We need a small analogue panel meter, a needle over an even scale, for the makers of bench supplies and portable test sets. It shows 0 to 10 mA DC, readable to half a milliamp at arm's length, so give it at least 30 mm of scale. Plan on 30,000 a year. It may drop 120 mV at most. I want it within 2% of full scale from -20 to 60 °C, settled within 2 seconds, and the zero may shift by no more than 2% of the scale whether the panel is upright, sloping or flat. Users must be able to correct the zero from the front with a screwdriver, by at least 4% of the scale each way, but not by accident with a finger.

The customers' metal panels are already drilled: a 40 mm hole, and 3.2 mm holes on three corners of a 35 mm square centred on it. Panels are up to 6 mm thick. They use #4-40 nuts at 0.3 N m, and nothing live may touch the panel. At the back they fit one #10 ring terminal per pole, up to 0.8 mm thick, under a #10-32 nut tightened to 2 N m. Wires get tugged straight back with up to 30 N.

Keep the front within 52 x 65 mm, standing no more than 12 mm off the panel, with 45 mm behind it. Stay under 70 g. The sets are carried about and knocked, and workshops are dusty, so the needle has to survive both.

**Design reasoning**

**What 120 mV leaves me**

At 10 mA, 120 mV is 1.2 mW. That rules out a moving-iron movement, which also crowds the low end of its scale. A coil in a steady magnetic field gives an even scale, so I take a moving coil that needs 1 mA and shunt the rest. The coil is 150 turns of 0.08 mm wire, 24 ohms, with 75 ohms in series: 99 ohms x 1 mA = 99 mV. An 11 ohm shunt, partly wound in copper, takes the other 9 mA.

The torque is small. With 0.15 T in the gap it is 150 x 0.15 T x 110 mm² x 1 mA = 2.5 µN m at full scale. Everything else follows from guarding that figure.

**Hanging the coil**

Pivots in jewels are the usual choice. A tip blunt enough to survive knocks, say 0.05 mm in radius, under a 0.7 g movement rubs with 0.2 x 7 mN x 0.05 mm = 0.07 µN m, nearly 3% of full torque. That alone breaks the 2% target. I hang the coil between two taut platinum-nickel ribbons, 0.2 x 0.01 mm, which also carry the current and return the needle. Nothing rubs. With 8.5 mm free each, the pair returns about 2.5 µN m at 90 degrees.

A phosphor-bronze spring at each end pulls its ribbon with about 0.65 N, or 0.65 / 0.002 mm² = 325 MPa. For knocks, each end of the coil carries a plastic cup round a fixed nose. They meet after 0.25 mm sideways or 0.3 mm endways, before the coil's former uses up its 0.41 mm to the iron inside.

**Magnet and barrel**

The scale needs radius, so I set the movement 7 mm off the barrel's axis. On the axis, the same scale would push the front to 53.5 mm, over the limit, or cost scale length. With the offset, the ticks start at a radius of 23 mm: 23 x 1.57 = 36 mm of scale in 20 divisions, 1.8 mm each.

The offset leaves about 10 mm from the movement's axis to the nearest barrel wall, and the coil needs a bore of 7.9 mm radius. A magnet outside the coil has no room. So the magnet goes inside: alnico, 10 mm across and 8 mm long, magnetised across its diameter. Two steel pole shoes spread its flux, and a 19 mm steel ring with a 1.6 mm wall closes the circuit. The ring carries about 0.15 T x 13 mm / (2 x 1.6 mm) = 0.6 T, far from saturation. The magnet comes stronger than needed and is trimmed from outside at calibration.

The former is a closed aluminium turn of about 3 milliohms, so its own eddy currents brake the swing. A glass-filled PBT frame holds everything, insulates the two ends of the coil from each other, and stands the soldering beside it. It is open on one side, so that the magnet, and then the coil over it, slide in. Horns on its front arm stop the needle 5 degrees beyond each end.

**Case, cover and terminals**

The barrel is 39.5 mm across, with 0.5 mm of play in the hole. Its side wall alone is 7 cm³: 46 g in die-cast zinc, 7 g in ABS. With 70 g for the whole meter, it is ABS.

Three #4-40 steel studs are moulded into the flange. The panel bears on a steel land on each, 0.5 mm proud of the flange and level with the cover's edge, so the nuts clamp steel and not plastic. Of 0.3 N m about half reaches the stud through its thread; the 28 teeth of its collar then press on the ABS with about 21 MPa.

The terminals are brass with a hexagon head, 7.6 mm across flats, 5 mm deep in a moulded socket. At 2 N m the pressure peaks near 42 MPa at the corners, close to what ABS stands, so a knurl through the rear wall shares the torque. The shoulder stands 0.25 mm proud of the back, and the nut clamps through brass alone: 2 N m gives about 2,070 N, on 15.9 mm² that is 130 MPa.

The cover snaps on. Screws from behind would have to sink their heads into a 2.3 mm flange, since only 0.5 mm lies between it and the panel. Four bars in the rim spring over sloped catches, and a clear acrylic window is cemented into the cover.

For the zero, a button in the cover has an off-centre pin in the fork of a brass lever. The lever turns the outer end of the front ribbon, and the coil follows by half. With 1.2 mm of throw at 7 mm, the lever turns 9.9 degrees and the needle 4.9. The button can turn all round, so nothing can be forced.

**Making the pieces**

At 30,000 a year moulds and dies pay for themselves.

- Case, cover, window, frame, button, bushings and insulators are injection moulded, with draft on the deep walls of case, cover and window. The frame opens sideways, so that its seats for magnet and ring stay true cylinders.
- Studs are cold-headed with rolled threads.
- Lugs, springs, anchors, lever, pointer and dial are stamped from strip, one thickness each.
- Shoes and former are formed on a multi-slide; the former's seam is laser-welded and it is anodised last.
- The ring is cut from tube, and the balance weights are coiled from brass wire.
- Magnet, wire, ribbon, resistors, nuts, washers, screws and the O-ring are bought; the shunt is wound to order.

**Order of assembly**

The lugs are soldered to the terminals before these are pressed into the ABS. The lugs reach forward to about 5 mm inside the barrel's mouth, so the later joints are made away from the plastic.

The movement is built on the bench. Magnet and shoes go into the frame, then the coil with its ribbons, the ring over the front arm, and the pointer, whose slit hub passes over the front ribbon. Then the bushings and springs go on, and the ribbons are soldered with the coil held in a jig. After balancing, the movement is screwed into the case from the front. Shunt, leads and dial follow, and the cover last.

**Check against the brief**

- Front: 46.5 x 59 mm, 9.5 mm off the panel, 38.75 mm behind it. Met.
- Mass: about 55 g. Met.
- Panel: the studs stand 12.7 mm past its front face, enough for 6 mm of panel, a washer and a nut. Met. Nothing live touches studs or panel. Met.
- Panel nuts at 0.3 N m: met at room temperature; to be tested at 60 °C, where ABS is softer.
- Ring terminals: two washers, a 0.8 mm ring and the nut take 6.0 mm, exactly the stud's length. Met at nominal sizes, with the nut flush: the 0.6 mm chamfer at the tip leaves 2.6 mm of full thread in it.
- Terminal torque: not shown. The head's 42 MPa leaves no sure margin at room temperature and is more than ABS stands at 60 °C, so the knurl's share must be worked out for both. If it is too small, the head must grow wider and its socket deeper. Then to be tested at 60 °C.
- 30 N on a wire: the head bears on 10 mm² of wall, 3 MPa. Met.
- Scale: 36 mm, in steps of 0.5 mA. Met. At arm's length, say 0.7 m, a 1.8 mm step spans 9 arc minutes, and the eye parts about 1: readable once the dial has its figures and dark ink in its ticks, which aren't in the model yet.
- Drop: 99 mV, and 103 mV at 60 °C with copper in the shunt, as below. Met.
- Accuracy: 2% at room temperature is set by trimming and still to be tested. With a plain shunt it would be missed at the ends of the range: the coil's copper alone gives 24 x 0.0039 x 40 / 110 = 3.4%. More series resistance would cure it, but would break the 120 mV. Instead, 11 x 24 / 99 = 2.7 of the shunt's 11 ohms are copper, 0.3 m of 0.05 mm wire, and the rest is manganin. Over 40 degrees the coil's branch then gains 24 x 0.0039 x 40 / 99 = 3.8% and the shunt 2.7 x 0.0039 x 40 / 11 = 3.8%, so the current divides as before; this costs a wound part. The error at -20 and 60 °C must still be measured before release, because the magnet and ribbons drift too.
- Settling: estimated at 0.9 s, to be tested. The damping is light, so a sudden step to full scale touches the upper stop.
- Tilt: balanced to 1 mg mm, the shift is 0.01 / 2.5 µN m = 0.4%. Met once balanced. The tail weight's travel makes up for only about 0.02 mm of offset in the 0.7 g movement, so some movements will need a weight clipped or changed.
- Zero: 5.5% each way, or 5.0% after the 0.1 mm of play on each side of the pin in the fork. Met. The button's head is sunk 0.3 mm in a guard and gripped by the O-ring; the finger test is still to be done.
- Dust: window cemented, button sealed, cover held against the flange. To be tested.
- Knocks: to be tested. The side gap of 0.25 mm is nearly used up if sag and all plays fall one way, so the jig that centres the coil matters.

design.py (build123d, millimetres) builds the pieces and their assembly, and ends with product, the parts list, where each made piece names the folder of its shop programs. Its other words: bodies: what moves as one, the first standing still; joins: how the copies of a body hold; joints: a tree, each at 0 in the pose drawn; holds_by: the pair that keeps a setting, or hand, or load; flexible: thin and springy; stops: copies that meet at the end of a range; loops: pins that close a linkage; cables: drawn only; order: each copy with the way it comes from, and how far; show: about six seconds of the product at work; along: threaded on before the wire is fixed; flexes: a piece that bends as the hinge; in_place: wound, tied or threaded where it sits; yearly: how many are made in a year; spec: the ratings, loads, sizes and flows of such a product. Part 1 of 2:

FILE: design.py
"""Moving-coil panel meter, 0 to 10 mA DC, lying on its face. The top of its scale is toward +x."""
from math import asin, cos, degrees, radians, sin, tan

from build123d import *


DRAFT, LEAST_DRAFT = 1, 0.5
CEMENT = 0.05  # play on the radius of a cemented seat
ON_BASE = (Align.CENTER, Align.CENTER, Align.MIN)
FROM_AXIS = (Align.MIN, Align.CENTER)

# Bezel and window; the barrel's axis is z
FACE_W, FACE_L, FACE_X, CORNER = 46.5, 59, 1.5, 0.5
RIM_Z, RIM_TOP, RIM_WALL, SEAM = 5.7, 9.5, 1, 0.15
INSET, MASK_Z, WINDOW_X = 1.2, 2, 0.5
MASK_WALL, WINDOW_WALL, LEDGE, TONGUE_H = 1.2, 1.6, 1.65, 0.8
CATCH_Y, CATCH_W = 13, 4
CATCH_Z, CATCH_HOLD, CATCH_PRELOAD, CRUSH = 7.8, 0.45, 0.15, 0.1
# The bar behind each slot springs over its catch, and stays bowed on the 45 degree flank that draws the cover home
SLOT_W, SLOT_Z = 16, CATCH_Z + CATCH_HOLD - CATCH_PRELOAD

# Case
FLANGE_Z, FLANGE_TOP = RIM_Z + RIM_WALL, 9
BARREL_D, BARREL_DRAFT = 39.5, 1.5  # for a 40 mm panel hole
BACK_Z, BACK_ROUND = 42, 0.7
DIMPLE_D, DIMPLE_STEP, DIMPLE_DEPTH, PIP_D = 10, 0.15, 0.6, 1.4
PLUS_AT, PLUS_L, PLUS_W, PLUS_H = (-2.8, 16), 2.5, 0.5, 0.2
PIVOT_X, FIXING_Y, FIXING_PILOT = -7, 12.8, 1.7
WALL, BOSS_D, RIB_D = 1.8, 4.6, 3.5
FLOOR_Z = BACK_Z - WALL
DIAL_SCREWS = [(-3, -17.5), (-3, 17.5)]
DIAL_SEAT, DIAL_PILOT, DIAL_PILOT_L = FLANGE_Z - 1, 1.3, 5.3

# Terminals: #10-32 UNF, for #10 ring lugs, tightened to 2 N m
TERMINAL_X, TERMINAL_Y, TERMINAL_OUT = 3.6, 12.2, 6
TERMINAL_D, TERMINAL_PITCH, TERMINAL_TIP = 4.83, 25.4 / 32, 0.6
NUT_AF, NUT_H = 9.5, 3.2
WASHER_BORE, WASHER_D, WASHER_T = 5.2, 10.3, 1
HEAD_AF, HEAD_H, SOCKET_D, SOCKET_H = 7.6, 5.3, 11, 5  # the hexagon head takes the spanner's torque in a socket
TERMINAL_HOLE, KNURL_D, KNURL_LEAD = 7.1, 7.18, 0.15
KNURL_L = WALL + 0.25  # the shoulder stands proud of the back, so the nut clamps through brass alone
NIB_D, NIB_H = 4, 0.8  # centres the solder lug
SHOULDER_Z = FLOOR_Z + KNURL_L
TERMINAL_L = KNURL_L + TERMINAL_OUT

# Solder lugs: they reach forward, so that the iron works in the barrel's mouth and far from the case
LUG_T, LUG_BEND, LUG_D, LUG_HOLE = 0.4, 0.4, 7, NIB_D + 0.15
LUG_W, LUG_REACH, LUG_H = 3, 6, 23
LUG_Z, LUG_EYE_D, LUG_EYE_Z, SHUNT_Z = FLOOR_Z - HEAD_H, 1, LUG_H - 3.5, LUG_H - 1.1
LUG_PATH = [(3, LUG_T / 2), (LUG_REACH, LUG_T / 2), (LUG_REACH, LUG_H)]

# Resistors, sizes 0207 and 0204: the shunt takes 9 of the 10 mA, the series one swamps most of the coil's drift with heat.
# Copper in the shunt, 2.7 of its 11 ohms, matches the drift that is left
SHUNT_D, SHUNT_L, SHUNT_LEAD, SHUNT_SPAN = 2.4, 6.3, 0.6, 15
SERIES_D, SERIES_L, SERIES_LEAD, SERIES_SPAN = 1.6, 3.6, 0.5, 9

# Mounting studs: #4-40 UNC, on three corners of a square; the toothed collar lies in the flange, the panel on the land
STUD_AT, STUD_L = 17.5, 13.2
STUD_D, STUD_PITCH, STUD_TIP = 2.84, 25.4 / 40, 0.45
COLLAR_D, COLLAR_H, TEETH, TOOTH_DEPTH = 5.8, 0.5, 28, 0.18
LAND_D, LAND_TOP_D, LAND_H = 5.2, 4.4, 0.5
SPIGOT_D, SPIGOT_L = 4.2, FLANGE_TOP - FLANGE_Z  # knurled, and moulded into the flange
NECK_D, NECK_L = 3.4, 1.2  # holds it against a pull
STUD_CAP_D = 6.4
STUDS = [(-STUD_AT, -STUD_AT), (STUD_AT, -STUD_AT), (STUD_AT, STUD_AT)]

# Magnet and coil; the movement's heights count from the middle of the coil
COIL_Z, ARC, OVERSWING = 22, 90, 5
MAGNET_D, MAGNET_H, RING_D, RING_WALL = 10, 8, 19, 1.6
SHOE_T, SHOE_ANGLE, SHOE_END = 0.8, 110, 0.9  # pole shoes even out the flux, which keeps the scale linear within 1%
SHOE_R = MAGNET_D / 2 + CEMENT
FORMER_L, FORMER_H, FORMER_WALL, FORMER_R = 13, 10, 0.2, 1.2
COIL_W, COIL_T = 2.6, 0.6  # 150 turns fill two thirds of it, and give 2.5 uN m at 1 mA with the gap's 0.18 T trimmed to 0.15
FORMER_W = COIL_W + 2 * FORMER_WALL
LIP_BEND, LIP_RELIEF = 0.2, 0.5
LIP_ROOT, LIP_AT = COIL_W / 2 - LIP_BEND, (COIL_W + FORMER_WALL) / 2
LIP_PATH = [(LIP_ROOT - LIP_RELIEF, FORMER_WALL / 2), (LIP_AT, FORMER_WALL / 2), (LIP_AT, FORMER_WALL + COIL_T)]

# Frame
FRONT_ROOM, FRONT_T, REAR_T = 9.7, 1.8, 2.5
HUB_D, HUB_Z, ARM_HOLE, EAR_HOLE = 7.5, 12.5, 3.1, 2.5
LEG_ANGLE, LEG_R, SADDLE_ANGLE = 40, 6.4, 120
SHELF, SHELF_ANGLE, SHELF_H = 0.8, 24, 1.5

# Insulators: each straddles an end of the former, holds an anchor under its deck, and has a cup round a bushing's nose
PAD_L, PAD_WALL, PAD_R, CHEEK_H = 5.7, 0.8, 1, COIL_T + FORMER_WALL
PAD_W, PAD_Z = FORMER_W + 2 * (CEMENT + PAD_WALL), FORMER_H / 2 + COIL_T
POCKET_H, PAD_HOLE, DECK_H, PAD_H = 0.5, 1.6, 1.7, 2.4
NOSE_D, SIDE_GAP, SHOCK_GAP = 2.6, 0.25, 0.3  # under shock the cup meets the nose; the coil has 0.4 or more to the iron
CUP_H = POCKET_H + PAD_WALL

# Taut bands and inner anchors: each end of a band is led round a bend, and soldered beyond it
BAND_W, BAND_T = 0.2, 0.01  # the pair pushes back with 2.5 uN m at 90 degrees
TINNED_W, TINNED_T, TINNED_L, TINNED_END = 0.4, 0.06, 2.2, 2.9
ANCHOR_T, ANCHOR_BEND, ANCHOR_L, ANCHOR_W = 0.2, 0.4, 4, 2.2
ANCHOR_FOOT, ANCHOR_TAIL, TAIL_W = 3, 4.2, 1.2
ANCHOR_H, TIP_W, TIP_RELIEF = 1, 0.7, 0.25
ANCHOR_Z, ANCHOR_TAB = PAD_Z + POCKET_H - ANCHOR_T, (BAND_T + ANCHOR_T) / 2
ANCHOR_PATH = [(1, ANCHOR_T / 2), (ANCHOR_TAB, ANCHOR_T / 2), (ANCHOR_TAB, ANCHOR_H)]

# Zero lever and its wave washer
LEVER_T, LEVER_L, LEVER_W, EYE_D = 0.3, 9.3, 3.8, 4.2
EYE_MOUTH, MOUTH_ANGLE = ARM_HOLE + 0.2, 180 - ARC / 2  # a keyhole: it passes the bushing's shank and keeps its journal
WAVE_D, WAVE_H = 7, 0.5

# Tension springs and bushings
SPRING_T, SPRING_BEND, SPRING_D, SPRING_W = ANCHOR_T, ANCHOR_BEND, 6.6, 2
SPRING_REACH, SPRING_H = 5.2, 3.1
SPRING_OPENS = (3.4, 3.9)  # degrees when free, at the upright's foot and top: it pulls its band with 0.65 N, with its tip on the axis
TAB_L, TAB_W = 6.5, 1.6
SPRING_Z = HUB_Z + WAVE_H + LEVER_T
SPRING_PATH = [(3, SPRING_T / 2), (SPRING_REACH, SPRING_T / 2), (SPRING_REACH, SPRING_H - SPRING_T / 2),
               (ANCHOR_TAB, SPRING_H - SPRING_T / 2), (ANCHOR_TAB, SPRING_H - ANCHOR_H)]
BUSH_HEAD_D, BUSH_HEAD_H, BUSH_BORE, NOSE_BORE = 6, 1, 1.4, 1
BUSH_AF, BUSH_GRIP = 2.9, 0.09
BUSH_Z = SPRING_Z + SPRING_T

# Dial
DIAL_T, DIAL_X, DIAL_INSET = 0.3, -6, 3.5
DIAL_NOTCH, DIAL_HOLE = 8.5, 2
SCALE_R, DIVISIONS, MAJOR_EVERY = 23, 20, 4
TICK_L, MAJOR_L, TICK_W, TICK_DEPTH = 2, 3.5, 0.3, 0.15
DIAL_Z = DIAL_SEAT - DIAL_T

# Pointer and balance weights
POINTER_T, POINTER_BEND, POINTER_W, POINTER_TIP = 0.2, 0.3, 0.8, 0.4
POINTER_R, CRANK_R, POINTER_GAP = 24.5, 6.2, 1.1
POINTER_HUB, CROSS_R, CROSS_W = 5.9, 6, 0.98
HUB_SLIT, HUB_SLIT_ANGLE = 1, 135  # from the blade; the front band passes through it as the pointer goes in
POINTER_Z = PAD_Z + DECK_H
CRANK_H = COIL_Z - POINTER_Z - DIAL_Z + POINTER_GAP + POINTER_T / 2
POINTER_PATH = [(PAD_W / 2 + 0.3, POINTER_T / 2), (CRANK_R, POINTER_T / 2), (CRANK_R, CRANK_H), (POINTER_R, CRANK_H)]
WEIGHT_COIL, WEIGHT_WIRE, WEIGHT_PITCH, WEIGHT_TURNS = 1.65, 0.6, 0.62, 2.25
WEIGHTS = [(90, 3.55), (180, 3.7), (270, 4)]  # each arm's angle from the blade, and where its weight balances the painted pointer

# Zero button: its head is sunk in a guard that ends level with the window, and an O-ring grips its shank
BUTTON_X, BUTTON_D, BUTTON_H, BUTTON_Z = -14, 8, 1, 1.3
GUARD_D, BUTTON_HOLE, BUTTON_SEAT, GATE_FLAT = 10.5, 5.5, 6, 0.5
ORING_D, ORING_CORD, GLAND_H = 5, 1, 1.3
BARB, BARB_W, SLIT = 0.3, 1.6, 1
THROW, PIN_D, PIN_TIP, PIN_TAPER, PIN_END = 1.2, 1.6, 0.5, 1.1, 8.9
LEVER_SWING = degrees(asin(THROW / (PIVOT_X - BUTTON_X)))  # each way; the pointer follows by half
BUTTON_SHANK, BARB_Z = BUTTON_HOLE - 0.25, BUTTON_SEAT - BUTTON_Z + 0.2
GLAND_D = BUTTON_SHANK + 2 * 0.75 * ORING_CORD  # squeezes the cord by a quarter


def polar(radius, angle):
    return radius * cos(radians(angle)), radius * sin(radians(angle))


def blank_d(thread_d, pitch):
    """The shank on which a thread is rolled."""
    return thread_d - 0.65 * pitch


def front(inset, start=None, end=None):
    """The meter's front outline, set in all round, or its part from x = start or up to x = end."""
    start = FACE_X - FACE_W / 2 + inset if start is None else start
    end = FACE_X + FACE_W / 2 - inset if end is None else end
    with BuildSketch() as outline:
        with Locations(((start + end) / 2, 0)):
            RectangleRounded(end - start, FACE_L - 2 * inset, CORNER)
    return outline.sketch


def pocket(outline, top, floor):
    """The hollow of a moulding, with draft and a rounded floor."""
    with BuildPart() as hollow:
        with BuildSketch(Plane.XY.offset(top)):
            add(outline)
        extrude(amount=floor - top, taper=DRAFT)
        fillet(hollow.edges().group_by(Axis.Z)[0], 0.35)
    return hollow.part


def sector(inner, outer, angle):
    """A piece of a ring, centred on -x."""
    with BuildSketch() as piece:
        Polygon((0, 0), *[polar(2 * outer, 180 + a) for a in (-angle / 2, 0, angle / 2)], align=None)
        Circle(outer, mode=Mode.INTERSECT)
        Circle(inner, mode=Mode.SUBTRACT)
    return piece.sketch


def strip(path, thickness, bend, width):
    """A strip bent along a centre line in XZ."""
    with BuildPart() as bent:
        with BuildLine(Plane.XZ) as line:
            FilletPolyline(*path, radius=bend + thickness / 2)
        with BuildSketch(Plane.YZ.offset(path[0][0])):
            with Locations((0, path[0][1])):
                Rectangle(width, thickness)
        sweep(path=line.wire())
    return bent.part


def catches(inset):
    """The four catch places on the long sides, each with x pointing outward."""
    return [Location((FACE_X + side * (FACE_W / 2 - inset), y, 0), (0, 0, 90 - 90 * side))
            for side in (-1, 1) for y in (-CATCH_Y, CATCH_Y)]


def ticks():
    """Middle, angle and length of each tick of the scale."""
    for n in range(DIVISIONS + 1):
        angle, length = ARC * (n / DIVISIONS - 0.5), TICK_L if n % MAJOR_EVERY else MAJOR_L
        x, y = polar(SCALE_R + length / 2, angle)
        yield (PIVOT_X + x, y), angle, length


def make_case():
    def radius(z):
        return BARREL_D / 2 - (z - FLANGE_TOP) * tan(radians(BARREL_DRAFT))

    with BuildPart() as case:
        with BuildSketch(Plane.XY.offset(FLANGE_Z)):
            add(front(RIM_WALL + SEAM))
        extrude(amount=FLANGE_TOP - FLANGE_Z)
        chamfer(case.edges().group_by(Axis.Z)[-1], SEAM)
        Hole(radius(FLANGE_Z) - WALL)
        # Barrel, with the gate's dimple and pip in its back
        with BuildSketch(Plane.XZ) as section:
            Polygon((radius(FLANGE_Z) - WALL, FLANGE_Z), (radius(FLANGE_Z), FLANGE_Z), (radius(BACK_Z), BACK_Z),
                    (DIMPLE_D / 2, BACK_Z), (DIMPLE_D / 2, BACK_Z - DIMPLE_STEP), (0, BACK_Z - DIMPLE_DEPTH),
                    (0, FLOOR_Z - DIMPLE_DEPTH), (DIMPLE_D / 2, FLOOR_Z), (radius(FLOOR_Z) - WALL, FLOOR_Z), align=None)
            corners = section.vertices().filter_by(lambda v: v.X > DIMPLE_D).sort_by(Axis.Y)[-2:]
            fillet(corners, BACK_ROUND)
        revolve(axis=Axis.Z)
        with Locations((0, 0, FLOOR_Z)):
            Cylinder(PIP_D / 2, WALL - DIMPLE_STEP, align=ON_BASE)
        # The cross that tells the plus terminal
        with Locations((*PLUS_AT, BACK_Z)), PolarLocations(0, 2, angular_range=180):
            Box(PLUS_L, PLUS_W, PLUS_H, align=ON_BASE)
        # Bosses for the movement, tied to the wall
        with BuildSketch(Plane.XY.offset(COIL_Z + SPRING_Z)):
            for y in (-FIXING_Y, FIXING_Y):
                hole = Vector(PIVOT_X, y)
                SlotCenterPoint(hole + hole.normalized() * 0.8, hole, BOSS_D)
        extrude(amount=FLOOR_Z - COIL_Z - SPRING_Z, taper=-DRAFT)
        # The dial lies on the ribs for its screws, and on caps that insulate the two studs behind it
        with BuildSketch(Plane.XY.offset(FLANGE_Z)):
            with Locations(*DIAL_SCREWS):
                Circle(RIB_D / 2)
            with Locations(*STUDS[1:]):
                Circle(STUD_CAP_D / 2)
        extrude(amount=DIAL_SEAT - FLANGE_Z, taper=DRAFT)
        rib_l = FLOOR_Z - FLANGE_Z
        with Locations(*[(x, y, FLANGE_Z) for x, y in DIAL_SCREWS]):
            ribs = Cone(RIB_D / 2, RIB_D / 2 + rib_l * tan(radians(LEAST_DRAFT)), rib_l, align=ON_BASE, mode=Mode.PRIVATE)
        add(ribs & Cylinder(radius(BACK_Z), BACK_Z, align=ON_BASE, mode=Mode.PRIVATE))
        with Locations(*[(x, y, DIAL_SEAT) for x, y in DIAL_SCREWS]):
            Cone(DIAL_PILOT / 2 + 0.05, DIAL_PILOT / 2, DIAL_PILOT_L, align=ON_BASE, mode=Mode.SUBTRACT)
        with Locations((PIVOT_X, -FIXING_Y), (PIVOT_X, FIXING_Y)):
            Hole(FIXING_PILOT / 2)
        # Sockets for the terminals' heads
        with BuildSketch(Plane.XY.offset(FLOOR_Z)):
            with Locations(PLUS, MINUS):
                Circle(SOCKET_D / 2)
                RegularPolygon((HEAD_AF + 0.05) / 2, 6, major_radius=False, mode=Mode.SUBTRACT)
        extrude(amount=-SOCKET_H, taper=LEAST_DRAFT)
        with Locations(PLUS, MINUS):
            Hole(TERMINAL_HOLE / 2)
        stud = make_mounting_stud()
        with Locations(*[(x, y, FLANGE_TOP) for x, y in STUDS]):
            add(stud, mode=Mode.SUBTRACT)
        # Catches for the bezel, ramped both ways, so that it pulls straight off
        tip = SEAM + CATCH_HOLD
        for place in catches(RIM_WALL + SEAM):
            with BuildSketch(Plane(place * Plane.XZ.location)):
                Polygon((0, FLANGE_Z), (tip, CATCH_Z - 0.1), (tip, CATCH_Z), (0, CATCH_Z + tip), align=None)
            extrude(amount=CATCH_W / 2, both=True)
        # Crush ribs on the short sides take up the bezel's side play
        with Locations((FACE_X, 0, FLANGE_Z)), GridLocations(2 * CATCH_Y, FACE_L - 2 * (RIM_WALL + SEAM + 0.5), 2, 2):
            Cone(0.55, 0.5 + SEAM + CRUSH, CATCH_Z - FLANGE_Z, align=ON_BASE)
    return case.part


def make_bezel():
    with BuildPart() as bezel:
        with BuildSketch(Plane.XY.offset(RIM_TOP)):
            add(front(0))
        extrude(amount=RIM_Z - RIM_TOP, taper=DRAFT)
        # Mask over the movement
        with BuildSketch(Plane.XY.offset(RIM_Z)):
            add(front(INSET, end=WINDOW_X))
        extrude(amount=MASK_Z - RIM_Z, taper=DRAFT)
        add(pocket(front(INSET + MASK_WALL), FLANGE_Z, MASK_Z + MASK_WALL), mode=Mode.SUBTRACT)
        # Seat for the flange, and opening for the window's tongue
        with BuildSketch(Plane.XY.offset(RIM_TOP)):
            add(front(RIM_WALL))
        extrude(amount=FLANGE_Z - RIM_TOP, taper=DRAFT, mode=Mode.SUBTRACT)
        with BuildSketch(Plane.XY.offset(RIM_Z)):
            add(front(LEDGE, start=WINDOW_X))
        extrude(amount=RIM_WALL, mode=Mode.SUBTRACT)
        # Guard, bearing and O-ring gland for the zero button, and slots for the catches
        with Locations((BUTTON_X, 0)):
            Cylinder(GUARD_D / 2, MASK_Z, align=ON_BASE)
        with BuildSketch(Plane.XY.offset(MASK_Z)):
            with Locations((BUTTON_X, 0)):
                Circle(BUTTON_HOLE / 2 + MASK_WALL)
        extrude(amount=BUTTON_SEAT - MASK_Z, taper=DRAFT)
        with BuildSketch(Plane.XZ.shift_origin((BUTTON_X, 0, 0))):
            recess, gland, hole, floor = BUTTON_D / 2 + 0.15, GLAND_D / 2, BUTTON_HOLE / 2, BUTTON_Z + GLAND_H
            Polygon((0, 0), (recess, 0), (recess, BUTTON_Z), (gland + 0.15, BUTTON_Z), (gland, BUTTON_Z + 0.3), (gland, floor),
                    (hole, floor), (hole + (BUTTON_SEAT - floor) * tan(radians(LEAST_DRAFT)), BUTTON_SEAT), (0, BUTTON_SEAT), align=None)
        revolve(axis=Axis((BUTTON_X, 0, 0), (0, 0, 1)), mode=Mode.SUBTRACT)
        with Locations(*catches(RIM_WALL / 2)), Locations((0, 0, FLANGE_Z)):
            Box(2 * RIM_WALL, SLOT_W, SLOT_Z - FLANGE_Z, align=ON_BASE, mode=Mode.SUBTRACT)
    return bezel.part


def make_window():
    with BuildPart() as window:
        with BuildSketch(Plane.XY.offset(RIM_Z)):
            add(front(INSET, start=WINDOW_X))
        extrude(amount=-RIM_Z, taper=DRAFT)
        fillet(window.edges().group_by(Axis.Z)[0], 0.3)
        # Tongue that locates it in the bezel
        with BuildSketch(Plane.XY.offset(RIM_Z)):
            add(front(LEDGE + 0.15, start=WINDOW_X + 0.15))
        extrude(amount=TONGUE_H)
        add(pocket(front(INSET + WINDOW_WALL, start=WINDOW_X + WINDOW_WALL), RIM_Z + TONGUE_H, WINDOW_WALL), mode=Mode.SUBTRACT)
        # The wall toward the mask stays low, so that the pointer passes
        with BuildSketch(Plane.XY.offset(RIM_Z + TONGUE_H)):
            add(front(INSET + WINDOW_WALL))
        extrude(amount=MASK_Z + MASK_WALL - RIM_Z - TONGUE_H, taper=DRAFT, mode=Mode.SUBTRACT)
    return window.part


def make_terminal():
    with BuildPart() as stud:
        with BuildSketch():
            RegularPolygon(HEAD_AF / 2, 6, major_radius=False)
        extrude(amount=-HEAD_H)
        with Locations((0, 0, -HEAD_H - NIB_H)):
            Cylinder(NIB_D / 2, NIB_H, align=ON_BASE)
        chamfer(stud.edges().group_by(Axis.Z)[0], 0.25)
        Cylinder(KNURL_D / 2, KNURL_L, align=ON_BASE)
        chamfer(stud.edges().group_by(Axis.Z)[-1], KNURL_LEAD)
        Cylinder(blank_d(TERMINAL_D, TERMINAL_PITCH) / 2, TERMINAL_L, align=ON_BASE)
        with Locations((0, 0, KNURL_L + TERMINAL_PITCH)):
            Cylinder(TERMINAL_D / 2, TERMINAL_L - KNURL_L - TERMINAL_PITCH, align=ON_BASE)
        chamfer(stud.edges().group_by(Axis.Z)[-1], TERMINAL_TIP)
    return stud.part


def make_mounting_stud():
    with BuildPart() as stud:
        with Locations((0, 0, -SPIGOT_L)):
            Cylinder(SPIGOT_D / 2, SPIGOT_L - NECK_L, align=ON_BASE)
        with Locations((0, 0, -NECK_L)):
            Cylinder(NECK_D / 2, NECK_L, align=ON_BASE)
        with BuildSketch():
            Polygon(*[polar(COLLAR_D / 2 - TOOTH_DEPTH * (n % 2), 180 * n / TEETH) for n in range(2 * TEETH)], align=None)
        extrude(amount=-COLLAR_H)
        Cone(LAND_D / 2, LAND_TOP_D / 2, LAND_H, align=ON_BASE)
        Cylinder(blank_d(STUD_D, STUD_PITCH) / 2, STUD_L, align=ON_BASE)
        with Locations((0, 0, LAND_H + STUD_PITCH)):
            Cylinder(STUD_D / 2, STUD_L - LAND_H - STUD_PITCH, align=ON_BASE)
        chamfer(stud.edges().group_by(Axis.Z)[-1], STUD_TIP)
    return stud.part

def lug_openings():
    """Eye for the lead, fork for the shunt."""
    with BuildSketch() as openings:
        with Locations((0, LUG_EYE_Z)):
            Circle(LUG_EYE_D / 2)
        SlotCenterPoint((0, LUG_H), (0, SHUNT_Z), SHUNT_LEAD + 0.1)
    return openings.sketch


def make_lug():
    with BuildPart() as lug:
        Cylinder(LUG_D / 2, LUG_T, align=ON_BASE)
        add(strip(LUG_PATH, LUG_T, LUG_BEND, LUG_W))
        Hole(LUG_HOLE / 2)
        with BuildSketch(Plane.YZ.offset(LUG_REACH)):
            add(lug_openings())
        extrude(amount=LUG_T, both=True, mode=Mode.SUBTRACT)
    return lug.part

def frame_room():
    """The room between the frame's arms, which opens toward +x."""
    with BuildPart() as room:
        with BuildSketch(Plane.XZ):
            reach, rear = 2 * RING_D, SPRING_Z - REAR_T
            rise = reach * tan(radians(LEAST_DRAFT))
            Polygon((-reach, rise - FRONT_ROOM), (reach, -rise - FRONT_ROOM), (reach, rear + rise), (-reach, rear - rise), align=None)
        extrude(amount=reach, both=True)
    return room.part


def make_frame():
    bore, swing = RING_D / 2 - RING_WALL, ARC / 2 + OVERSWING
    with BuildPart() as frame:
        # Front arm; the flanks of its notch stop the pointer
        with BuildSketch(Plane.XY.offset(-FRONT_ROOM - FRONT_T)):
            Circle(bore - 0.2)
            with Locations((-POINTER_W / 2 / sin(radians(swing)), 0)):
                Polygon((0, 0), polar(RING_D, -swing), polar(RING_D, swing), align=None, mode=Mode.SUBTRACT)
        extrude(amount=2 * FRONT_T)
        with Locations((0, 0, -HUB_Z)):
            Cylinder(HUB_D / 2, 2 * FRONT_T, align=ON_BASE)
        # Rear arm with two ears
        with BuildSketch(Plane.XY.offset(SPRING_Z)):
            Circle(RING_D / 2)
            Rectangle(RING_D, RING_D, align=FROM_AXIS, mode=Mode.SUBTRACT)
            slant = 180 - degrees(asin((RING_D - BOSS_D) / 2 / FIXING_Y))
            (x0, y0), (x1, y1) = polar(RING_D / 2, slant), polar(BOSS_D / 2, slant)
            Polygon((x0, y0), (x0, -y0), (x1, -FIXING_Y - y1), (x1, FIXING_Y + y1), align=None)
            Circle(HUB_D / 2)
            SlotCenterToCenter(2 * FIXING_Y, BOSS_D, rotation=90)
        extrude(amount=-2 * REAR_T)
        add(frame_room(), mode=Mode.SUBTRACT)
        # Saddle under the ring, shelf under the magnet, and the leg that lies between the two
        with BuildSketch(Plane.XY.offset(MAGNET_H / 2)):
            add(sector(bore - CEMENT, RING_D / 2, SADDLE_ANGLE))
        extrude(amount=SPRING_Z - MAGNET_H / 2)
        with BuildSketch(Plane.XY.offset(MAGNET_H / 2)):
            add(sector(MAGNET_D / 2 - SHELF, bore, SHELF_ANGLE))
        extrude(amount=SHELF_H)
        with BuildSketch(Plane.XY.offset(-MAGNET_H / 2)):
            add(sector(SHOE_R, bore - CEMENT, LEG_ANGLE))
        extrude(amount=MAGNET_H)
        with BuildSketch(Plane.XY.offset(-FRONT_ROOM - FRONT_T)):
            add(sector(LEG_R, bore - CEMENT, LEG_ANGLE))
        extrude(amount=FRONT_ROOM + FRONT_T + MAGNET_H / 2 + SHELF_H)
        with Locations((0, 0, SPRING_Z)):
            CounterBoreHole(ARM_HOLE / 2, EYE_D / 2, BUSH_Z - HUB_Z)
        with Locations((0, -FIXING_Y), (0, FIXING_Y)):
            Hole(EAR_HOLE / 2)
    return frame.part


def make_shoe():
    with BuildPart() as shoe:
        with BuildSketch():
            add(sector(SHOE_R, SHOE_R + SHOE_T, SHOE_ANGLE))
            for side, end in ((-1, Align.MAX), (1, Align.MIN)):
                with Locations(Rot(0, 0, 180 + side * SHOE_ANGLE / 2) * Pos(SHOE_R, 0)):
                    Rectangle(SHOE_T, SHOE_END, align=(Align.MIN, end))
        extrude(amount=MAGNET_H / 2, both=True)
    return shoe.part


def make_ring():
    with BuildPart() as ring:
        Cylinder(RING_D / 2, MAGNET_H)
        Hole(RING_D / 2 - RING_WALL)
    return ring.part


def make_coil():
    with BuildPart() as coil:
        with BuildSketch(Plane.YZ):
            RectangleRounded(FORMER_L + 2 * COIL_T, FORMER_H + 2 * COIL_T, FORMER_R + COIL_T)
            offset(amount=-COIL_T, mode=Mode.SUBTRACT)
        extrude(amount=COIL_W / 2, both=True)
        fillet([face.inner_wires()[0].edges() for face in coil.faces().filter_by(Plane.YZ)], LIP_BEND)
    return coil.part


def lip_notch(lip):
    """The room for a lip of this length in the former's edge, with a round-ended relief at each end."""
    with BuildSketch() as notch:
        with Locations((LIP_ROOT, 0)):
            Rectangle(FORMER_W / 2, lip + 2 * LIP_RELIEF, align=FROM_AXIS)
            with GridLocations(0, lip + LIP_RELIEF, 1, 2):
                Circle(LIP_RELIEF / 2)
    return notch.sketch


def make_former():
    with BuildPart() as former:  # a shorted turn that damps the swing; its butt weld, in the middle of one end, is flush
        with BuildSketch(Plane.YZ):
            RectangleRounded(FORMER_L, FORMER_H, FORMER_R)
            offset(amount=-FORMER_WALL, mode=Mode.SUBTRACT)
        extrude(amount=FORMER_W / 2, both=True)
        # Lips hold the winding; they stop short of the corners, so each is a plain bend
        for n, (length, across) in enumerate(2 * [(FORMER_L, FORMER_H), (FORMER_H, FORMER_L)]):
            lip = length - 2 * (FORMER_R + LIP_RELIEF)
            with Locations(Rot(90 * n, 0, 0) * Pos(0, 0, across / 2 - FORMER_WALL)), PolarLocations(0, 2):
                add(extrude(lip_notch(lip), amount=FORMER_WALL, mode=Mode.PRIVATE), mode=Mode.SUBTRACT)
                add(strip(LIP_PATH, FORMER_WALL, LIP_BEND, lip))
    return former.part


def make_insulator():
    with BuildPart() as pad:
        with Locations((0, 0, -CHEEK_H)):
            Box(PAD_L, PAD_W, CHEEK_H + DECK_H, align=ON_BASE)
            Box(PAD_L, PAD_W - 2 * PAD_WALL, CHEEK_H, align=ON_BASE, mode=Mode.SUBTRACT)
        # The square round the cup keys the pointer
        with BuildSketch():
            RectangleRounded(PAD_W, PAD_W, PAD_R)
        extrude(amount=PAD_H)
        with Locations((0, 0, PAD_H)):
            CounterBoreHole(PAD_HOLE / 2, NOSE_D / 2 + SIDE_GAP, PAD_H - CUP_H)
        # The band pulls the anchor against the roof of this pocket
        with BuildSketch():
            Rectangle(ANCHOR_L + 2 * CEMENT, ANCHOR_W + 2 * CEMENT)
            Rectangle(PAD_L, TAIL_W + 0.2)
        extrude(amount=POCKET_H, mode=Mode.SUBTRACT)
    return pad.part


def anchor_plate():
    """A foot for the band's end, a tail for the coil's, and the window out of which the tab is bent."""
    with BuildSketch() as plate:
        Rectangle(ANCHOR_L, ANCHOR_W)
        with Locations((-ANCHOR_TAIL, 0)):
            Rectangle(ANCHOR_TAIL + ANCHOR_FOOT, TAIL_W, align=FROM_AXIS)
        fillet(plate.vertices(), ANCHOR_T / 2)
        RectangleRounded(2 * ANCHOR_PATH[0][0], TIP_W + 2 * TIP_RELIEF, ANCHOR_T / 2, mode=Mode.SUBTRACT)
    return plate.sketch


def make_anchor():
    with BuildPart() as anchor:
        extrude(anchor_plate(), amount=ANCHOR_T)
        add(strip(ANCHOR_PATH, ANCHOR_T, ANCHOR_BEND, TIP_W))
    return anchor.part


def pointer_cross():
    """Hub that keys on the front insulator, slit at one corner; tail and side arms."""
    with BuildSketch() as cross:
        RectangleRounded(POINTER_HUB, POINTER_HUB, PAD_R + (POINTER_HUB - PAD_W) / 2)
        with PolarLocations(0, 3, start_angle=90, angular_range=270):
            Rectangle(CROSS_R, CROSS_W, align=FROM_AXIS)
        RectangleRounded(PAD_W + 2 * CEMENT, PAD_W + 2 * CEMENT, PAD_R, mode=Mode.SUBTRACT)
        with Locations(Rot(0, 0, HUB_SLIT_ANGLE)):
            Rectangle(CROSS_R, HUB_SLIT, align=FROM_AXIS, mode=Mode.SUBTRACT)
    return cross.sketch


def pointer_blade(tip):
    """From the hub to x = tip; it tapers over the dial."""
    edge = [(POINTER_PATH[0][0], -POINTER_W / 2), (tip - POINTER_R + DIAL_NOTCH, -POINTER_W / 2), (tip, -POINTER_TIP / 2)]
    with BuildSketch() as blade:
        Polygon(*edge, *[(x, -y) for x, y in reversed(edge)], align=None)
    return blade.sketch


def make_pointer():
    with BuildPart() as pointer:
        add(strip(POINTER_PATH, POINTER_T, POINTER_BEND, POINTER_W))
        extrude(pointer_blade(POINTER_R), amount=2 * CRANK_H, mode=Mode.INTERSECT)
        extrude(pointer_cross(), amount=POINTER_T)
    return pointer.part


def make_weight():
    with BuildPart() as weight:  # a close coil of soft wire
        with BuildLine():
            turns = Helix(WEIGHT_PITCH, WEIGHT_TURNS * WEIGHT_PITCH, WEIGHT_COIL / 2)
        with BuildSketch(Plane(turns @ 0, z_dir=turns % 0)):
            Circle(WEIGHT_WIRE / 2)
        sweep(is_frenet=True)
    return weight.part


def spring_foot():
    """Solder tab, and an open eye that slides sideways under the bushing's head."""
    with BuildSketch() as foot:
        Circle(SPRING_D / 2)
        SlotCenterPoint((0, -TAB_L / 2), (0, TAB_W / 2 - TAB_L), TAB_W)
        SlotCenterPoint((0, SPRING_D), (0, 0), EYE_D, mode=Mode.SUBTRACT)
        fillet(foot.vertices().group_by(Axis.Y)[-1], 0.25)
    return foot.sketch


def make_spring():
    with BuildPart() as spring:  # as the band holds it; free, the U stands more open
        extrude(spring_foot(), amount=SPRING_T)
        add(strip(SPRING_PATH, SPRING_T, SPRING_BEND, SPRING_W))
    return spring.part


def make_bushing():
    with BuildPart() as bushing:
        with Locations((0, 0, -BUSH_HEAD_H)):
            Cylinder(BUSH_HEAD_D / 2, BUSH_HEAD_H, align=ON_BASE)
        # The journal's length sets the squeeze of the wave washer
        Cylinder(EYE_D / 2 - 0.06, BUSH_Z - HUB_Z, align=ON_BASE)
        # The corners of a hexagon grip the round hole in the frame's arm, and crush without splitting it
        with BuildSketch():
            RegularPolygon(BUSH_AF / 2, 6, major_radius=False)
            Circle((ARM_HOLE + BUSH_GRIP) / 2, mode=Mode.INTERSECT)
        extrude(amount=BUSH_Z - FRONT_ROOM)
        chamfer(bushing.edges().group_by(Axis.Z)[-1], 0.12)
        Cylinder(NOSE_D / 2, BUSH_Z - PAD_Z - CUP_H - SHOCK_GAP, align=ON_BASE)
        chamfer(bushing.edges().group_by(Axis.Z)[-1], 0.1)
        with Locations(Pos(0, 0, -BUSH_HEAD_H) * FLIP):
            CounterBoreHole(NOSE_BORE / 2, BUSH_BORE / 2, BUSH_HEAD_H + BUSH_Z - FRONT_ROOM - 0.5)
    return bushing.part


def make_lever():
    with BuildPart() as lever:
        with BuildSketch() as plan:
            Circle(HUB_D / 2)
            Rectangle(LEVER_L, LEVER_W, align=FROM_AXIS)
            SlotCenterPoint((LEVER_L, 0), (PIVOT_X - BUTTON_X - THROW - 0.5, 0), PIN_D + 0.2, mode=Mode.SUBTRACT)
            fillet(plan.vertices().group_by(Axis.X)[-1], 0.4)
            # The eye opens the same way as the spring's, so the two are soldered before the bushing goes in
            with Locations(Rot(0, 0, MOUTH_ANGLE)):
                Rectangle(HUB_D, EYE_MOUTH, align=FROM_AXIS, mode=Mode.SUBTRACT)
            fillet(plan.vertices().sort_by_distance(polar(HUB_D, MOUTH_ANGLE))[:2], 0.4)
            Circle(EYE_D / 2, mode=Mode.SUBTRACT)
        extrude(amount=LEVER_T)
    return lever.part


def make_button():
    shank, end = BUTTON_SHANK / 2, BARB_Z + 0.9
    with BuildPart() as button:
        with Locations((0, 0, -BUTTON_H)):
            Cylinder(BUTTON_D / 2, BUTTON_H, align=ON_BASE)
            fillet(button.edges().group_by(Axis.Z)[0], 0.3)
        Cylinder(shank, end, align=ON_BASE)
        # The screwdriver's slot lies in line with the pin; a flat keeps the gate's scar clear of the guard
        with Locations((0, 0, -BUTTON_H)):
            Box(BUTTON_SHANK - SLIT, SLIT, BUTTON_H, align=ON_BASE, mode=Mode.SUBTRACT)
        with Locations((BUTTON_D / 2, 0)):
            Box(2 * GATE_FLAT, BUTTON_D, 2 * BUTTON_H, mode=Mode.SUBTRACT)
        with BuildSketch(Plane.YZ):
            Polygon((shank - 0.4, BARB_Z), (BUTTON_HOLE / 2 + BARB, BARB_Z), (BUTTON_HOLE / 2 + BARB, BARB_Z + 0.1),
                    (shank - 0.1, end), (shank - 0.4, end), align=None)
            mirror(about=Plane.YZ)
        extrude(amount=BARB_W / 2, both=True)
        # Two slits free the barbed arms; the web between them carries the off-centre pin
        with BuildSketch(Plane.XY.offset(end)):
            with GridLocations(0, PIN_D + 0.1 + SLIT, 1, 2):
                Rectangle(BUTTON_D, SLIT)
        extrude(amount=GLAND_H - end, taper=LEAST_DRAFT, mode=Mode.SUBTRACT)
        with Locations((-THROW, 0)):
            Cylinder(PIN_D / 2, PIN_END - PIN_TAPER, align=ON_BASE)
            with Locations((0, 0, PIN_END - PIN_TAPER)):
                Cone(PIN_D / 2, PIN_TIP / 2, PIN_TAPER, align=ON_BASE)
    return button.part


def make_dial():
    with BuildPart() as dial:
        with BuildSketch():
            add(front(DIAL_INSET, start=DIAL_X))
            with Locations((PIVOT_X, 0)):
                Circle(DIAL_NOTCH, mode=Mode.SUBTRACT)
            with Locations(*DIAL_SCREWS):
                Circle(DIAL_HOLE / 2, mode=Mode.SUBTRACT)
        extrude(amount=DIAL_T)
        # The ticks are sunk into the face, and stand out behind
        for z, mode in ((0, Mode.ADD), (DIAL_T, Mode.SUBTRACT)):
            with BuildSketch(Plane.XY.offset(z)):
                for middle, angle, length in ticks():
                    with Locations(middle):
                        Rectangle(length + 2 * TICK_DEPTH, TICK_W + 2 * TICK_DEPTH, rotation=angle)
            extrude(amount=-TICK_DEPTH, taper=45, mode=mode)
    return dial.part


def make_magnet():
    with BuildPart() as magnet:
        Cylinder(MAGNET_D / 2, MAGNET_H)
        chamfer(magnet.edges().filter_by(GeomType.CIRCLE), 0.2)
    return magnet.part


def make_band():
    inner, outer = -BAND_T / 2, SPRING_Z + SPRING_H - ANCHOR_Z + BAND_T / 2
    with BuildPart() as band:  # the ribbon, and the solder over each of its ends
        add(strip([(TINNED_END - 0.1, inner), (0, inner), (0, outer), (TINNED_END - 0.1, outer)], BAND_T, ANCHOR_BEND + ANCHOR_T, BAND_W))
        with Locations(*[(TINNED_END - TINNED_L, 0, z) for z in (-TINNED_T, outer - BAND_T / 2)]):
            Box(TINNED_L, TINNED_W, TINNED_T, align=(*FROM_AXIS, Align.MIN))
    return band.part


def make_oring():
    with BuildPart() as oring:
        Torus((ORING_D + ORING_CORD) / 2, ORING_CORD / 2)
    return oring.part


def make_resistor(d, length, lead, overall):
    with BuildPart() as resistor:
        Cylinder(d / 2, length)
        fillet(resistor.edges().filter_by(GeomType.CIRCLE), d / 5)
        Cylinder(lead / 2, overall)
    return resistor.part


def make_nut():
    with BuildPart() as nut:
        Cylinder(NUT_AF / 2 + 1, NUT_H, align=ON_BASE)
        for face in nut.faces().filter_by(Plane.XY):
            chamfer(face.edges(), 1.1, 0.6, reference=nut.faces().sort_by_distance(face.center())[0])
        with BuildSketch():
            RegularPolygon(NUT_AF / 2, 6, major_radius=False)
        extrude(amount=NUT_H, mode=Mode.INTERSECT)
        with Locations((0, 0, NUT_H)):
            CounterSinkHole(TERMINAL_D / 2, TERMINAL_D / 2 + 0.3, counter_sink_angle=120)
    return nut.part


def make_washer(bore, outside, thickness):
    with BuildPart() as washer:
        Cylinder(outside / 2, thickness, align=ON_BASE)
        fillet(washer.edges().filter_by(GeomType.CIRCLE), thickness / 3)
        Hole(bore / 2)
    return washer.part


def make_screw(d, length):
    with BuildPart() as screw:
        Cylinder(0.95 * d, 0.83 * d, align=ON_BASE)
        fillet(screw.edges().group_by(Axis.Z)[-1], 0.35 * d)
        with Locations((0, 0, 0.83 * d)), PolarLocations(0, 2, angular_range=180):
            Box(d, 0.2 * d, d, mode=Mode.SUBTRACT)
        with BuildSketch(Plane.XZ):
            Polygon((0, 0), (0, -length), (0.1 * d, -length), (d / 2, 0.8 * d - length), (d / 2, 0), align=None)
        revolve(axis=Axis.Z)
    return screw.part


# The movement's middle, and its two ends with the pointer on zero: z outward, x along the springs
MOVEMENT = Pos(PIVOT_X, 0, COIL_Z)
FLIP, TURN = Rot(180, 0, 0), Rot(0, 0, 180)
REAR = MOVEMENT * Rot(0, 0, 90 - ARC / 2)
FRONT = REAR * FLIP
POINTER = FRONT * Pos(0, 0, POINTER_Z) * Rot(0, 0, 90)
SERIES = MOVEMENT * Location(((BOSS_D + SERIES_D) / 2, -7.2, SPRING_Z - SERIES_LEAD / 2), (90, 0, 0))
PLUS, MINUS = Pos(TERMINAL_X, TERMINAL_Y), Pos(TERMINAL_X, -TERMINAL_Y)
PLUS_LUG = PLUS * Pos(0, 0, LUG_Z) * Rot(0, 0, -90) * FLIP
MINUS_LUG = MINUS * Pos(0, 0, LUG_Z) * Rot(0, 0, 90) * FLIP

if __name__ == "__main__":
    terminal, stud, lug, nut = make_terminal(), make_mounting_stud(), make_lug(), make_nut()
    washer = make_washer(WASHER_BORE, WASHER_D, WASHER_T)
    insulator, anchor, weight, band = make_insulator(), make_anchor(), make_weight(), make_band()
    shoe, spring, bushing = make_shoe(), make_spring(), make_bushing()
    shunt = make_resistor(SHUNT_D, SHUNT_L, SHUNT_LEAD, SHUNT_SPAN)
    frame_screw, dial_screw = make_screw(2.2, 8), make_screw(1.7, 5)
    assembly = Compound(children=[
        Location() * make_case(),  # Case-1
        Location() * make_bezel(),  # Bezel-1
        Location() * make_window(),  # Window-1
        *[Pos(x, y, FLANGE_TOP) * stud for x, y in STUDS],  # Mounting stud
        *[pole * Pos(0, 0, FLOOR_Z) * terminal for pole in (PLUS, MINUS)],  # Terminal stud
        *[place * lug for place in (PLUS_LUG, MINUS_LUG)],  # Solder lug
        *[pole * Pos(0, 0, SHOULDER_Z + n * WASHER_T) * washer for pole in (PLUS, MINUS) for n in (0, 1)],  # Terminal washer
        PLUS * Location((0, 0, SHOULDER_Z + 2 * WASHER_T), (0, 0, 11)) * nut,  # Terminal nut-1
        MINUS * Location((0, 0, SHOULDER_Z + 2 * WASHER_T), (0, 0, -17)) * nut,  # Terminal nut-2
        Location((TERMINAL_X, 0, LUG_Z - SHUNT_Z), (90, 0, 0)) * shunt,  # Shunt resistor-1
        SERIES * make_resistor(SERIES_D, SERIES_L, SERIES_LEAD, SERIES_SPAN),  # Series resistor-1
        MOVEMENT * make_frame(),  # Frame-1
        *[MOVEMENT * Pos(0, y, SPRING_Z - REAR_T) * FLIP * frame_screw for y in (-FIXING_Y, FIXING_Y)],  # Frame screw
        MOVEMENT * make_magnet(),  # Core magnet-1
        *[MOVEMENT * Rot(0, 0, a) * shoe for a in (90, -90)],  # Pole shoe
        MOVEMENT * make_ring(),  # Return ring-1
        MOVEMENT * Rot(0, 0, -ARC / 2) * make_former(),  # Former-1
        MOVEMENT * Rot(0, 0, -ARC / 2) * make_coil(),  # Coil-1
        *[end * Pos(0, 0, PAD_Z) * insulator for end in (FRONT, REAR)],  # Insulator
        *[end * Pos(0, 0, ANCHOR_Z) * anchor for end in (FRONT, REAR)],  # Anchor
        POINTER * make_pointer(),  # Pointer-1
        *[POINTER * Rot(0, 0, a) * Location((at, 0, POINTER_T / 2), (0, 90, 0)) * weight for a, at in WEIGHTS],  # Balance weight
        *[end * Pos(0, 0, ANCHOR_Z) * band for end in (FRONT, REAR)],  # Taut band
        *[end * Pos(0, 0, SPRING_Z) * spring for end in (FRONT, REAR)],  # Tension spring
        *[end * Pos(0, 0, BUSH_Z) * FLIP * bushing for end in (FRONT, REAR)],  # Bushing
        FRONT * Pos(0, 0, HUB_Z) * make_washer(EYE_D, WAVE_D, WAVE_H),  # Wave washer-1
        MOVEMENT * Pos(0, 0, -SPRING_Z) * TURN * make_lever(),  # Zero lever-1
        Pos(BUTTON_X, 0, BUTTON_Z) * make_button(),  # Zero button-1
        Pos(BUTTON_X, 0, BUTTON_Z + GLAND_H / 2) * make_oring(),  # O-ring-1
        Pos(0, 0, DIAL_SEAT) * FLIP * make_dial(),  # Dial-1
        *[Pos(x, y, DIAL_Z) * FLIP * dial_screw for x, y in DIAL_SCREWS],  # Dial screw
    ])


def point(place, x, y, z):
    return list((place * Pos(x, y, z)).position)


UP, DOWN, AXIS = [0, 0, 1], [0, 0, -1], [PIVOT_X, 0, COIL_Z]
ZERO_WAY = [*polar(1, -ARC / 2), 0]

product = {
    "name": "Moving-coil panel meter, 0 to 10 mA DC",
    "yearly": 30000,
    "pieces": {
        "Case": {"folder": "case", "material": "ABS", "finish": "black plastic"},
        "Bezel": {"folder": "bezel", "material": "ABS", "finish": "black plastic"},
        "Window": {"folder": "window", "material": "acrylic", "finish": "clear"},
        "Mounting stud": {"folder": "mounting_stud", "material": "cold-heading steel C10C", "finish": "zinc steel"},

        "Terminal stud": {"folder": "terminal", "material": "brass C260", "finish": "nickel"},
        "Solder lug": {"folder": "lug", "material": "brass C260", "finish": "tin"},
        "Frame": {"folder": "frame", "material": "PBT-GF30", "finish": "#d9d2bc plastic"},
        "Pole shoe": {"folder": "shoe", "material": "steel DC01", "finish": "zinc steel"},
        "Return ring": {"folder": "ring", "material": "mild steel S235", "finish": "zinc steel"},
        "Former": {"folder": "former", "material": "aluminium 3003-H14", "finish": "anodised aluminium"},
        "Insulator": {"folder": "insulator", "material": "PBT-GF30", "finish": "#d9d2bc plastic"},
        "Anchor": {"folder": "anchor", "material": "brass C260", "finish": "brass"},
        "Pointer": {"folder": "pointer", "material": "aluminium 5052-H32", "finish": "black paint"},
        "Balance weight": {"folder": "weight", "material": "brass C260", "finish": "brass"},
        "Tension spring": {"folder": "spring", "material": "phosphor bronze", "finish": "bronze", "flexible": True},
        "Bushing": {"folder": "bushing", "material": "PA6", "finish": "white plastic"},
        "Zero lever": {"folder": "lever", "material": "brass C260", "finish": "brass"},
        "Zero button": {"folder": "button", "material": "acetal (POM)", "finish": "black plastic"},
        "Dial": {"folder": "dial", "material": "aluminium 5052-H32", "finish": "white paint"},
        "Terminal washer": {"bought": "flat washer #10 narrow, ASME B18.21.1 type B", "material": "brass", "finish": "nickel"},
        "Terminal nut": {"bought": "hex machine screw nut #10-32, ASME B18.6.3", "material": "steel", "finish": "zinc steel",
                         "threads": [{"male": False, "d": TERMINAL_D, "pitch": TERMINAL_PITCH, "from": [0, 0, 0], "to": [0, 0, NUT_H]}]},
        "Shunt resistor": {"bought": "wound resistor 11 ohm 1%, size 0207, 8.3 ohm manganin and 2.7 ohm copper in series", "material": "ceramic", "finish": "#5b8fc7 paint", "grams": 0.2},
        "Series resistor": {"bought": "metal film resistor 75 ohm 1% 0.125 W", "material": "ceramic", "finish": "#5b8fc7 paint"},
        "Core magnet": {"bought": "alnico 8 magnet 10 x 8, magnetised across its diameter", "material": "alnico", "finish": "steel", "grams": 4.6},
        "Coil": {"bought": "enamelled copper wire 0.08 mm, 150 turns, 24 ohm, 1 mA", "material": "copper", "finish": "copper", "grams": 0.32},
        "Taut band": {"bought": "platinum-nickel suspension ribbon 0.2 x 0.01", "material": "platinum-nickel", "finish": "nickel", "flexible": True},
        "Wave washer": {"bought": "single-wave spring washer 4.2 x 7, strip 0.1, 0.8 high when free",
                        "material": "stainless spring steel 301", "finish": "steel"},
        "O-ring": {"bought": "ORING 5x1", "material": "rubber NBR"},
        "Frame screw": {"bought": "TAPPING 2.2x8"},
        "Dial screw": {"bought": "TAPPING 1.7x5"},
    },
    "bodies": {
        "case": ["Case-1"],
        # Only the bands' inner ends turn with the coil; their outer ends stay on the springs
        "coil": ["Former-1", "Coil-1", "Insulator-1", "Insulator-2", "Anchor-1", "Anchor-2", "Pointer-1",
                 "Balance weight-1", "Balance weight-2", "Balance weight-3", "Taut band-1", "Taut band-2"],
        "lever": ["Zero lever-1", "Tension spring-1"],
        "button": ["Zero button-1", "O-ring-1"],
    },
    "joins": [
        # The bezel is drawn unsprung, so the catches and crush ribs reach into it by their preload
        ["Bezel-1", "Case-1", "snap"], ["Window-1", "Bezel-1", "glue"],
        ["Zero button-1", "Bezel-1", "snap"],  # the barbs keep it in, and let it turn
        *[[f"Mounting stud-{n}", "Case-1", "overmould"] for n in (1, 2, 3)],
        # The knurl is drawn at its mean diameter; over its teeth it is 0.3 larger than the hole
        *[[f"Terminal stud-{n}", "Case-1", "press"] for n in (1, 2)],
        *[[other, f"Solder lug-{n}", "solder"] for n in (1, 2) for other in (f"Terminal stud-{n}", "Shunt resistor-1")],
        ["Series resistor-1", "Tension spring-2", "solder"], ["Series resistor-1", "Frame-1", "glue"],
        *[[f"Pole shoe-{n}", "Core magnet-1", "glue"] for n in (1, 2)],
        ["Core magnet-1", "Frame-1", "glue"], ["Return ring-1", "Frame-1", "glue"],
        ["Coil-1", "Former-1", "glue"],  # wound on under tension and varnished
        *[[f"Insulator-{n}", other, "glue"] for n in (1, 2) for other in ("Former-1", "Coil-1")],
        *[[f"Anchor-{n}", f"Insulator-{n}", "glue"] for n in (1, 2)],
        ["Pointer-1", "Insulator-1", "glue"],
        # Each weight is slid to balance, then pinched on its arm; the pinch is not drawn
        *[[f"Balance weight-{n}", "Pointer-1", "crimp"] for n in (1, 2, 3)],
        *[[f"Bushing-{n}", "Frame-1", "press"] for n in (1, 2)],
        ["Tension spring-1", "Zero lever-1", "solder"], ["Tension spring-2", "Frame-1", "glue"],
        *[[f"Taut band-{n}", f"{holder}-{n}", "solder"] for n in (1, 2) for holder in ("Anchor", "Tension spring")],
    ],
    "joints": [
        # The coil hangs on both bands: the rear one is fast to the frame, the front one to the zero lever.
        # Both twist, and both return the pointer against the current's torque; only the rear one is named
        {"name": "reading", "type": "hinge", "on": "case", "moves": "coil", "at": AXIS, "axis": UP,
         "range": [-OVERSWING, ARC + OVERSWING], "flexes": "Taut band-2", "holds_by": "load"},
        # The throw of the button's pin ends the lever's range; the button turns all round
        {"name": "lever", "type": "hinge", "on": "case", "moves": "lever", "at": [PIVOT_X, 0, COIL_Z - SPRING_Z], "axis": UP,
         "range": [-LEVER_SWING, LEVER_SWING], "holds_by": ["Wave washer-1", "Zero lever-1"]},
        {"name": "zero", "type": "hinge", "on": "case", "moves": "button", "at": [BUTTON_X, 0, BUTTON_Z], "axis": UP,
         "holds_by": ["O-ring-1", "Bezel-1"]},
    ],
    "loops": [{"between": ["lever", "button"], "type": "slot", "at": [BUTTON_X - THROW, 0, COIL_Z - SPRING_Z], "axis": UP, "along": [1, 0, 0]}],
    "stops": [{"joint": "reading", "at": end, "between": ["Pointer-1", "Frame-1"]} for end in (-OVERSWING, ARC + OVERSWING)],
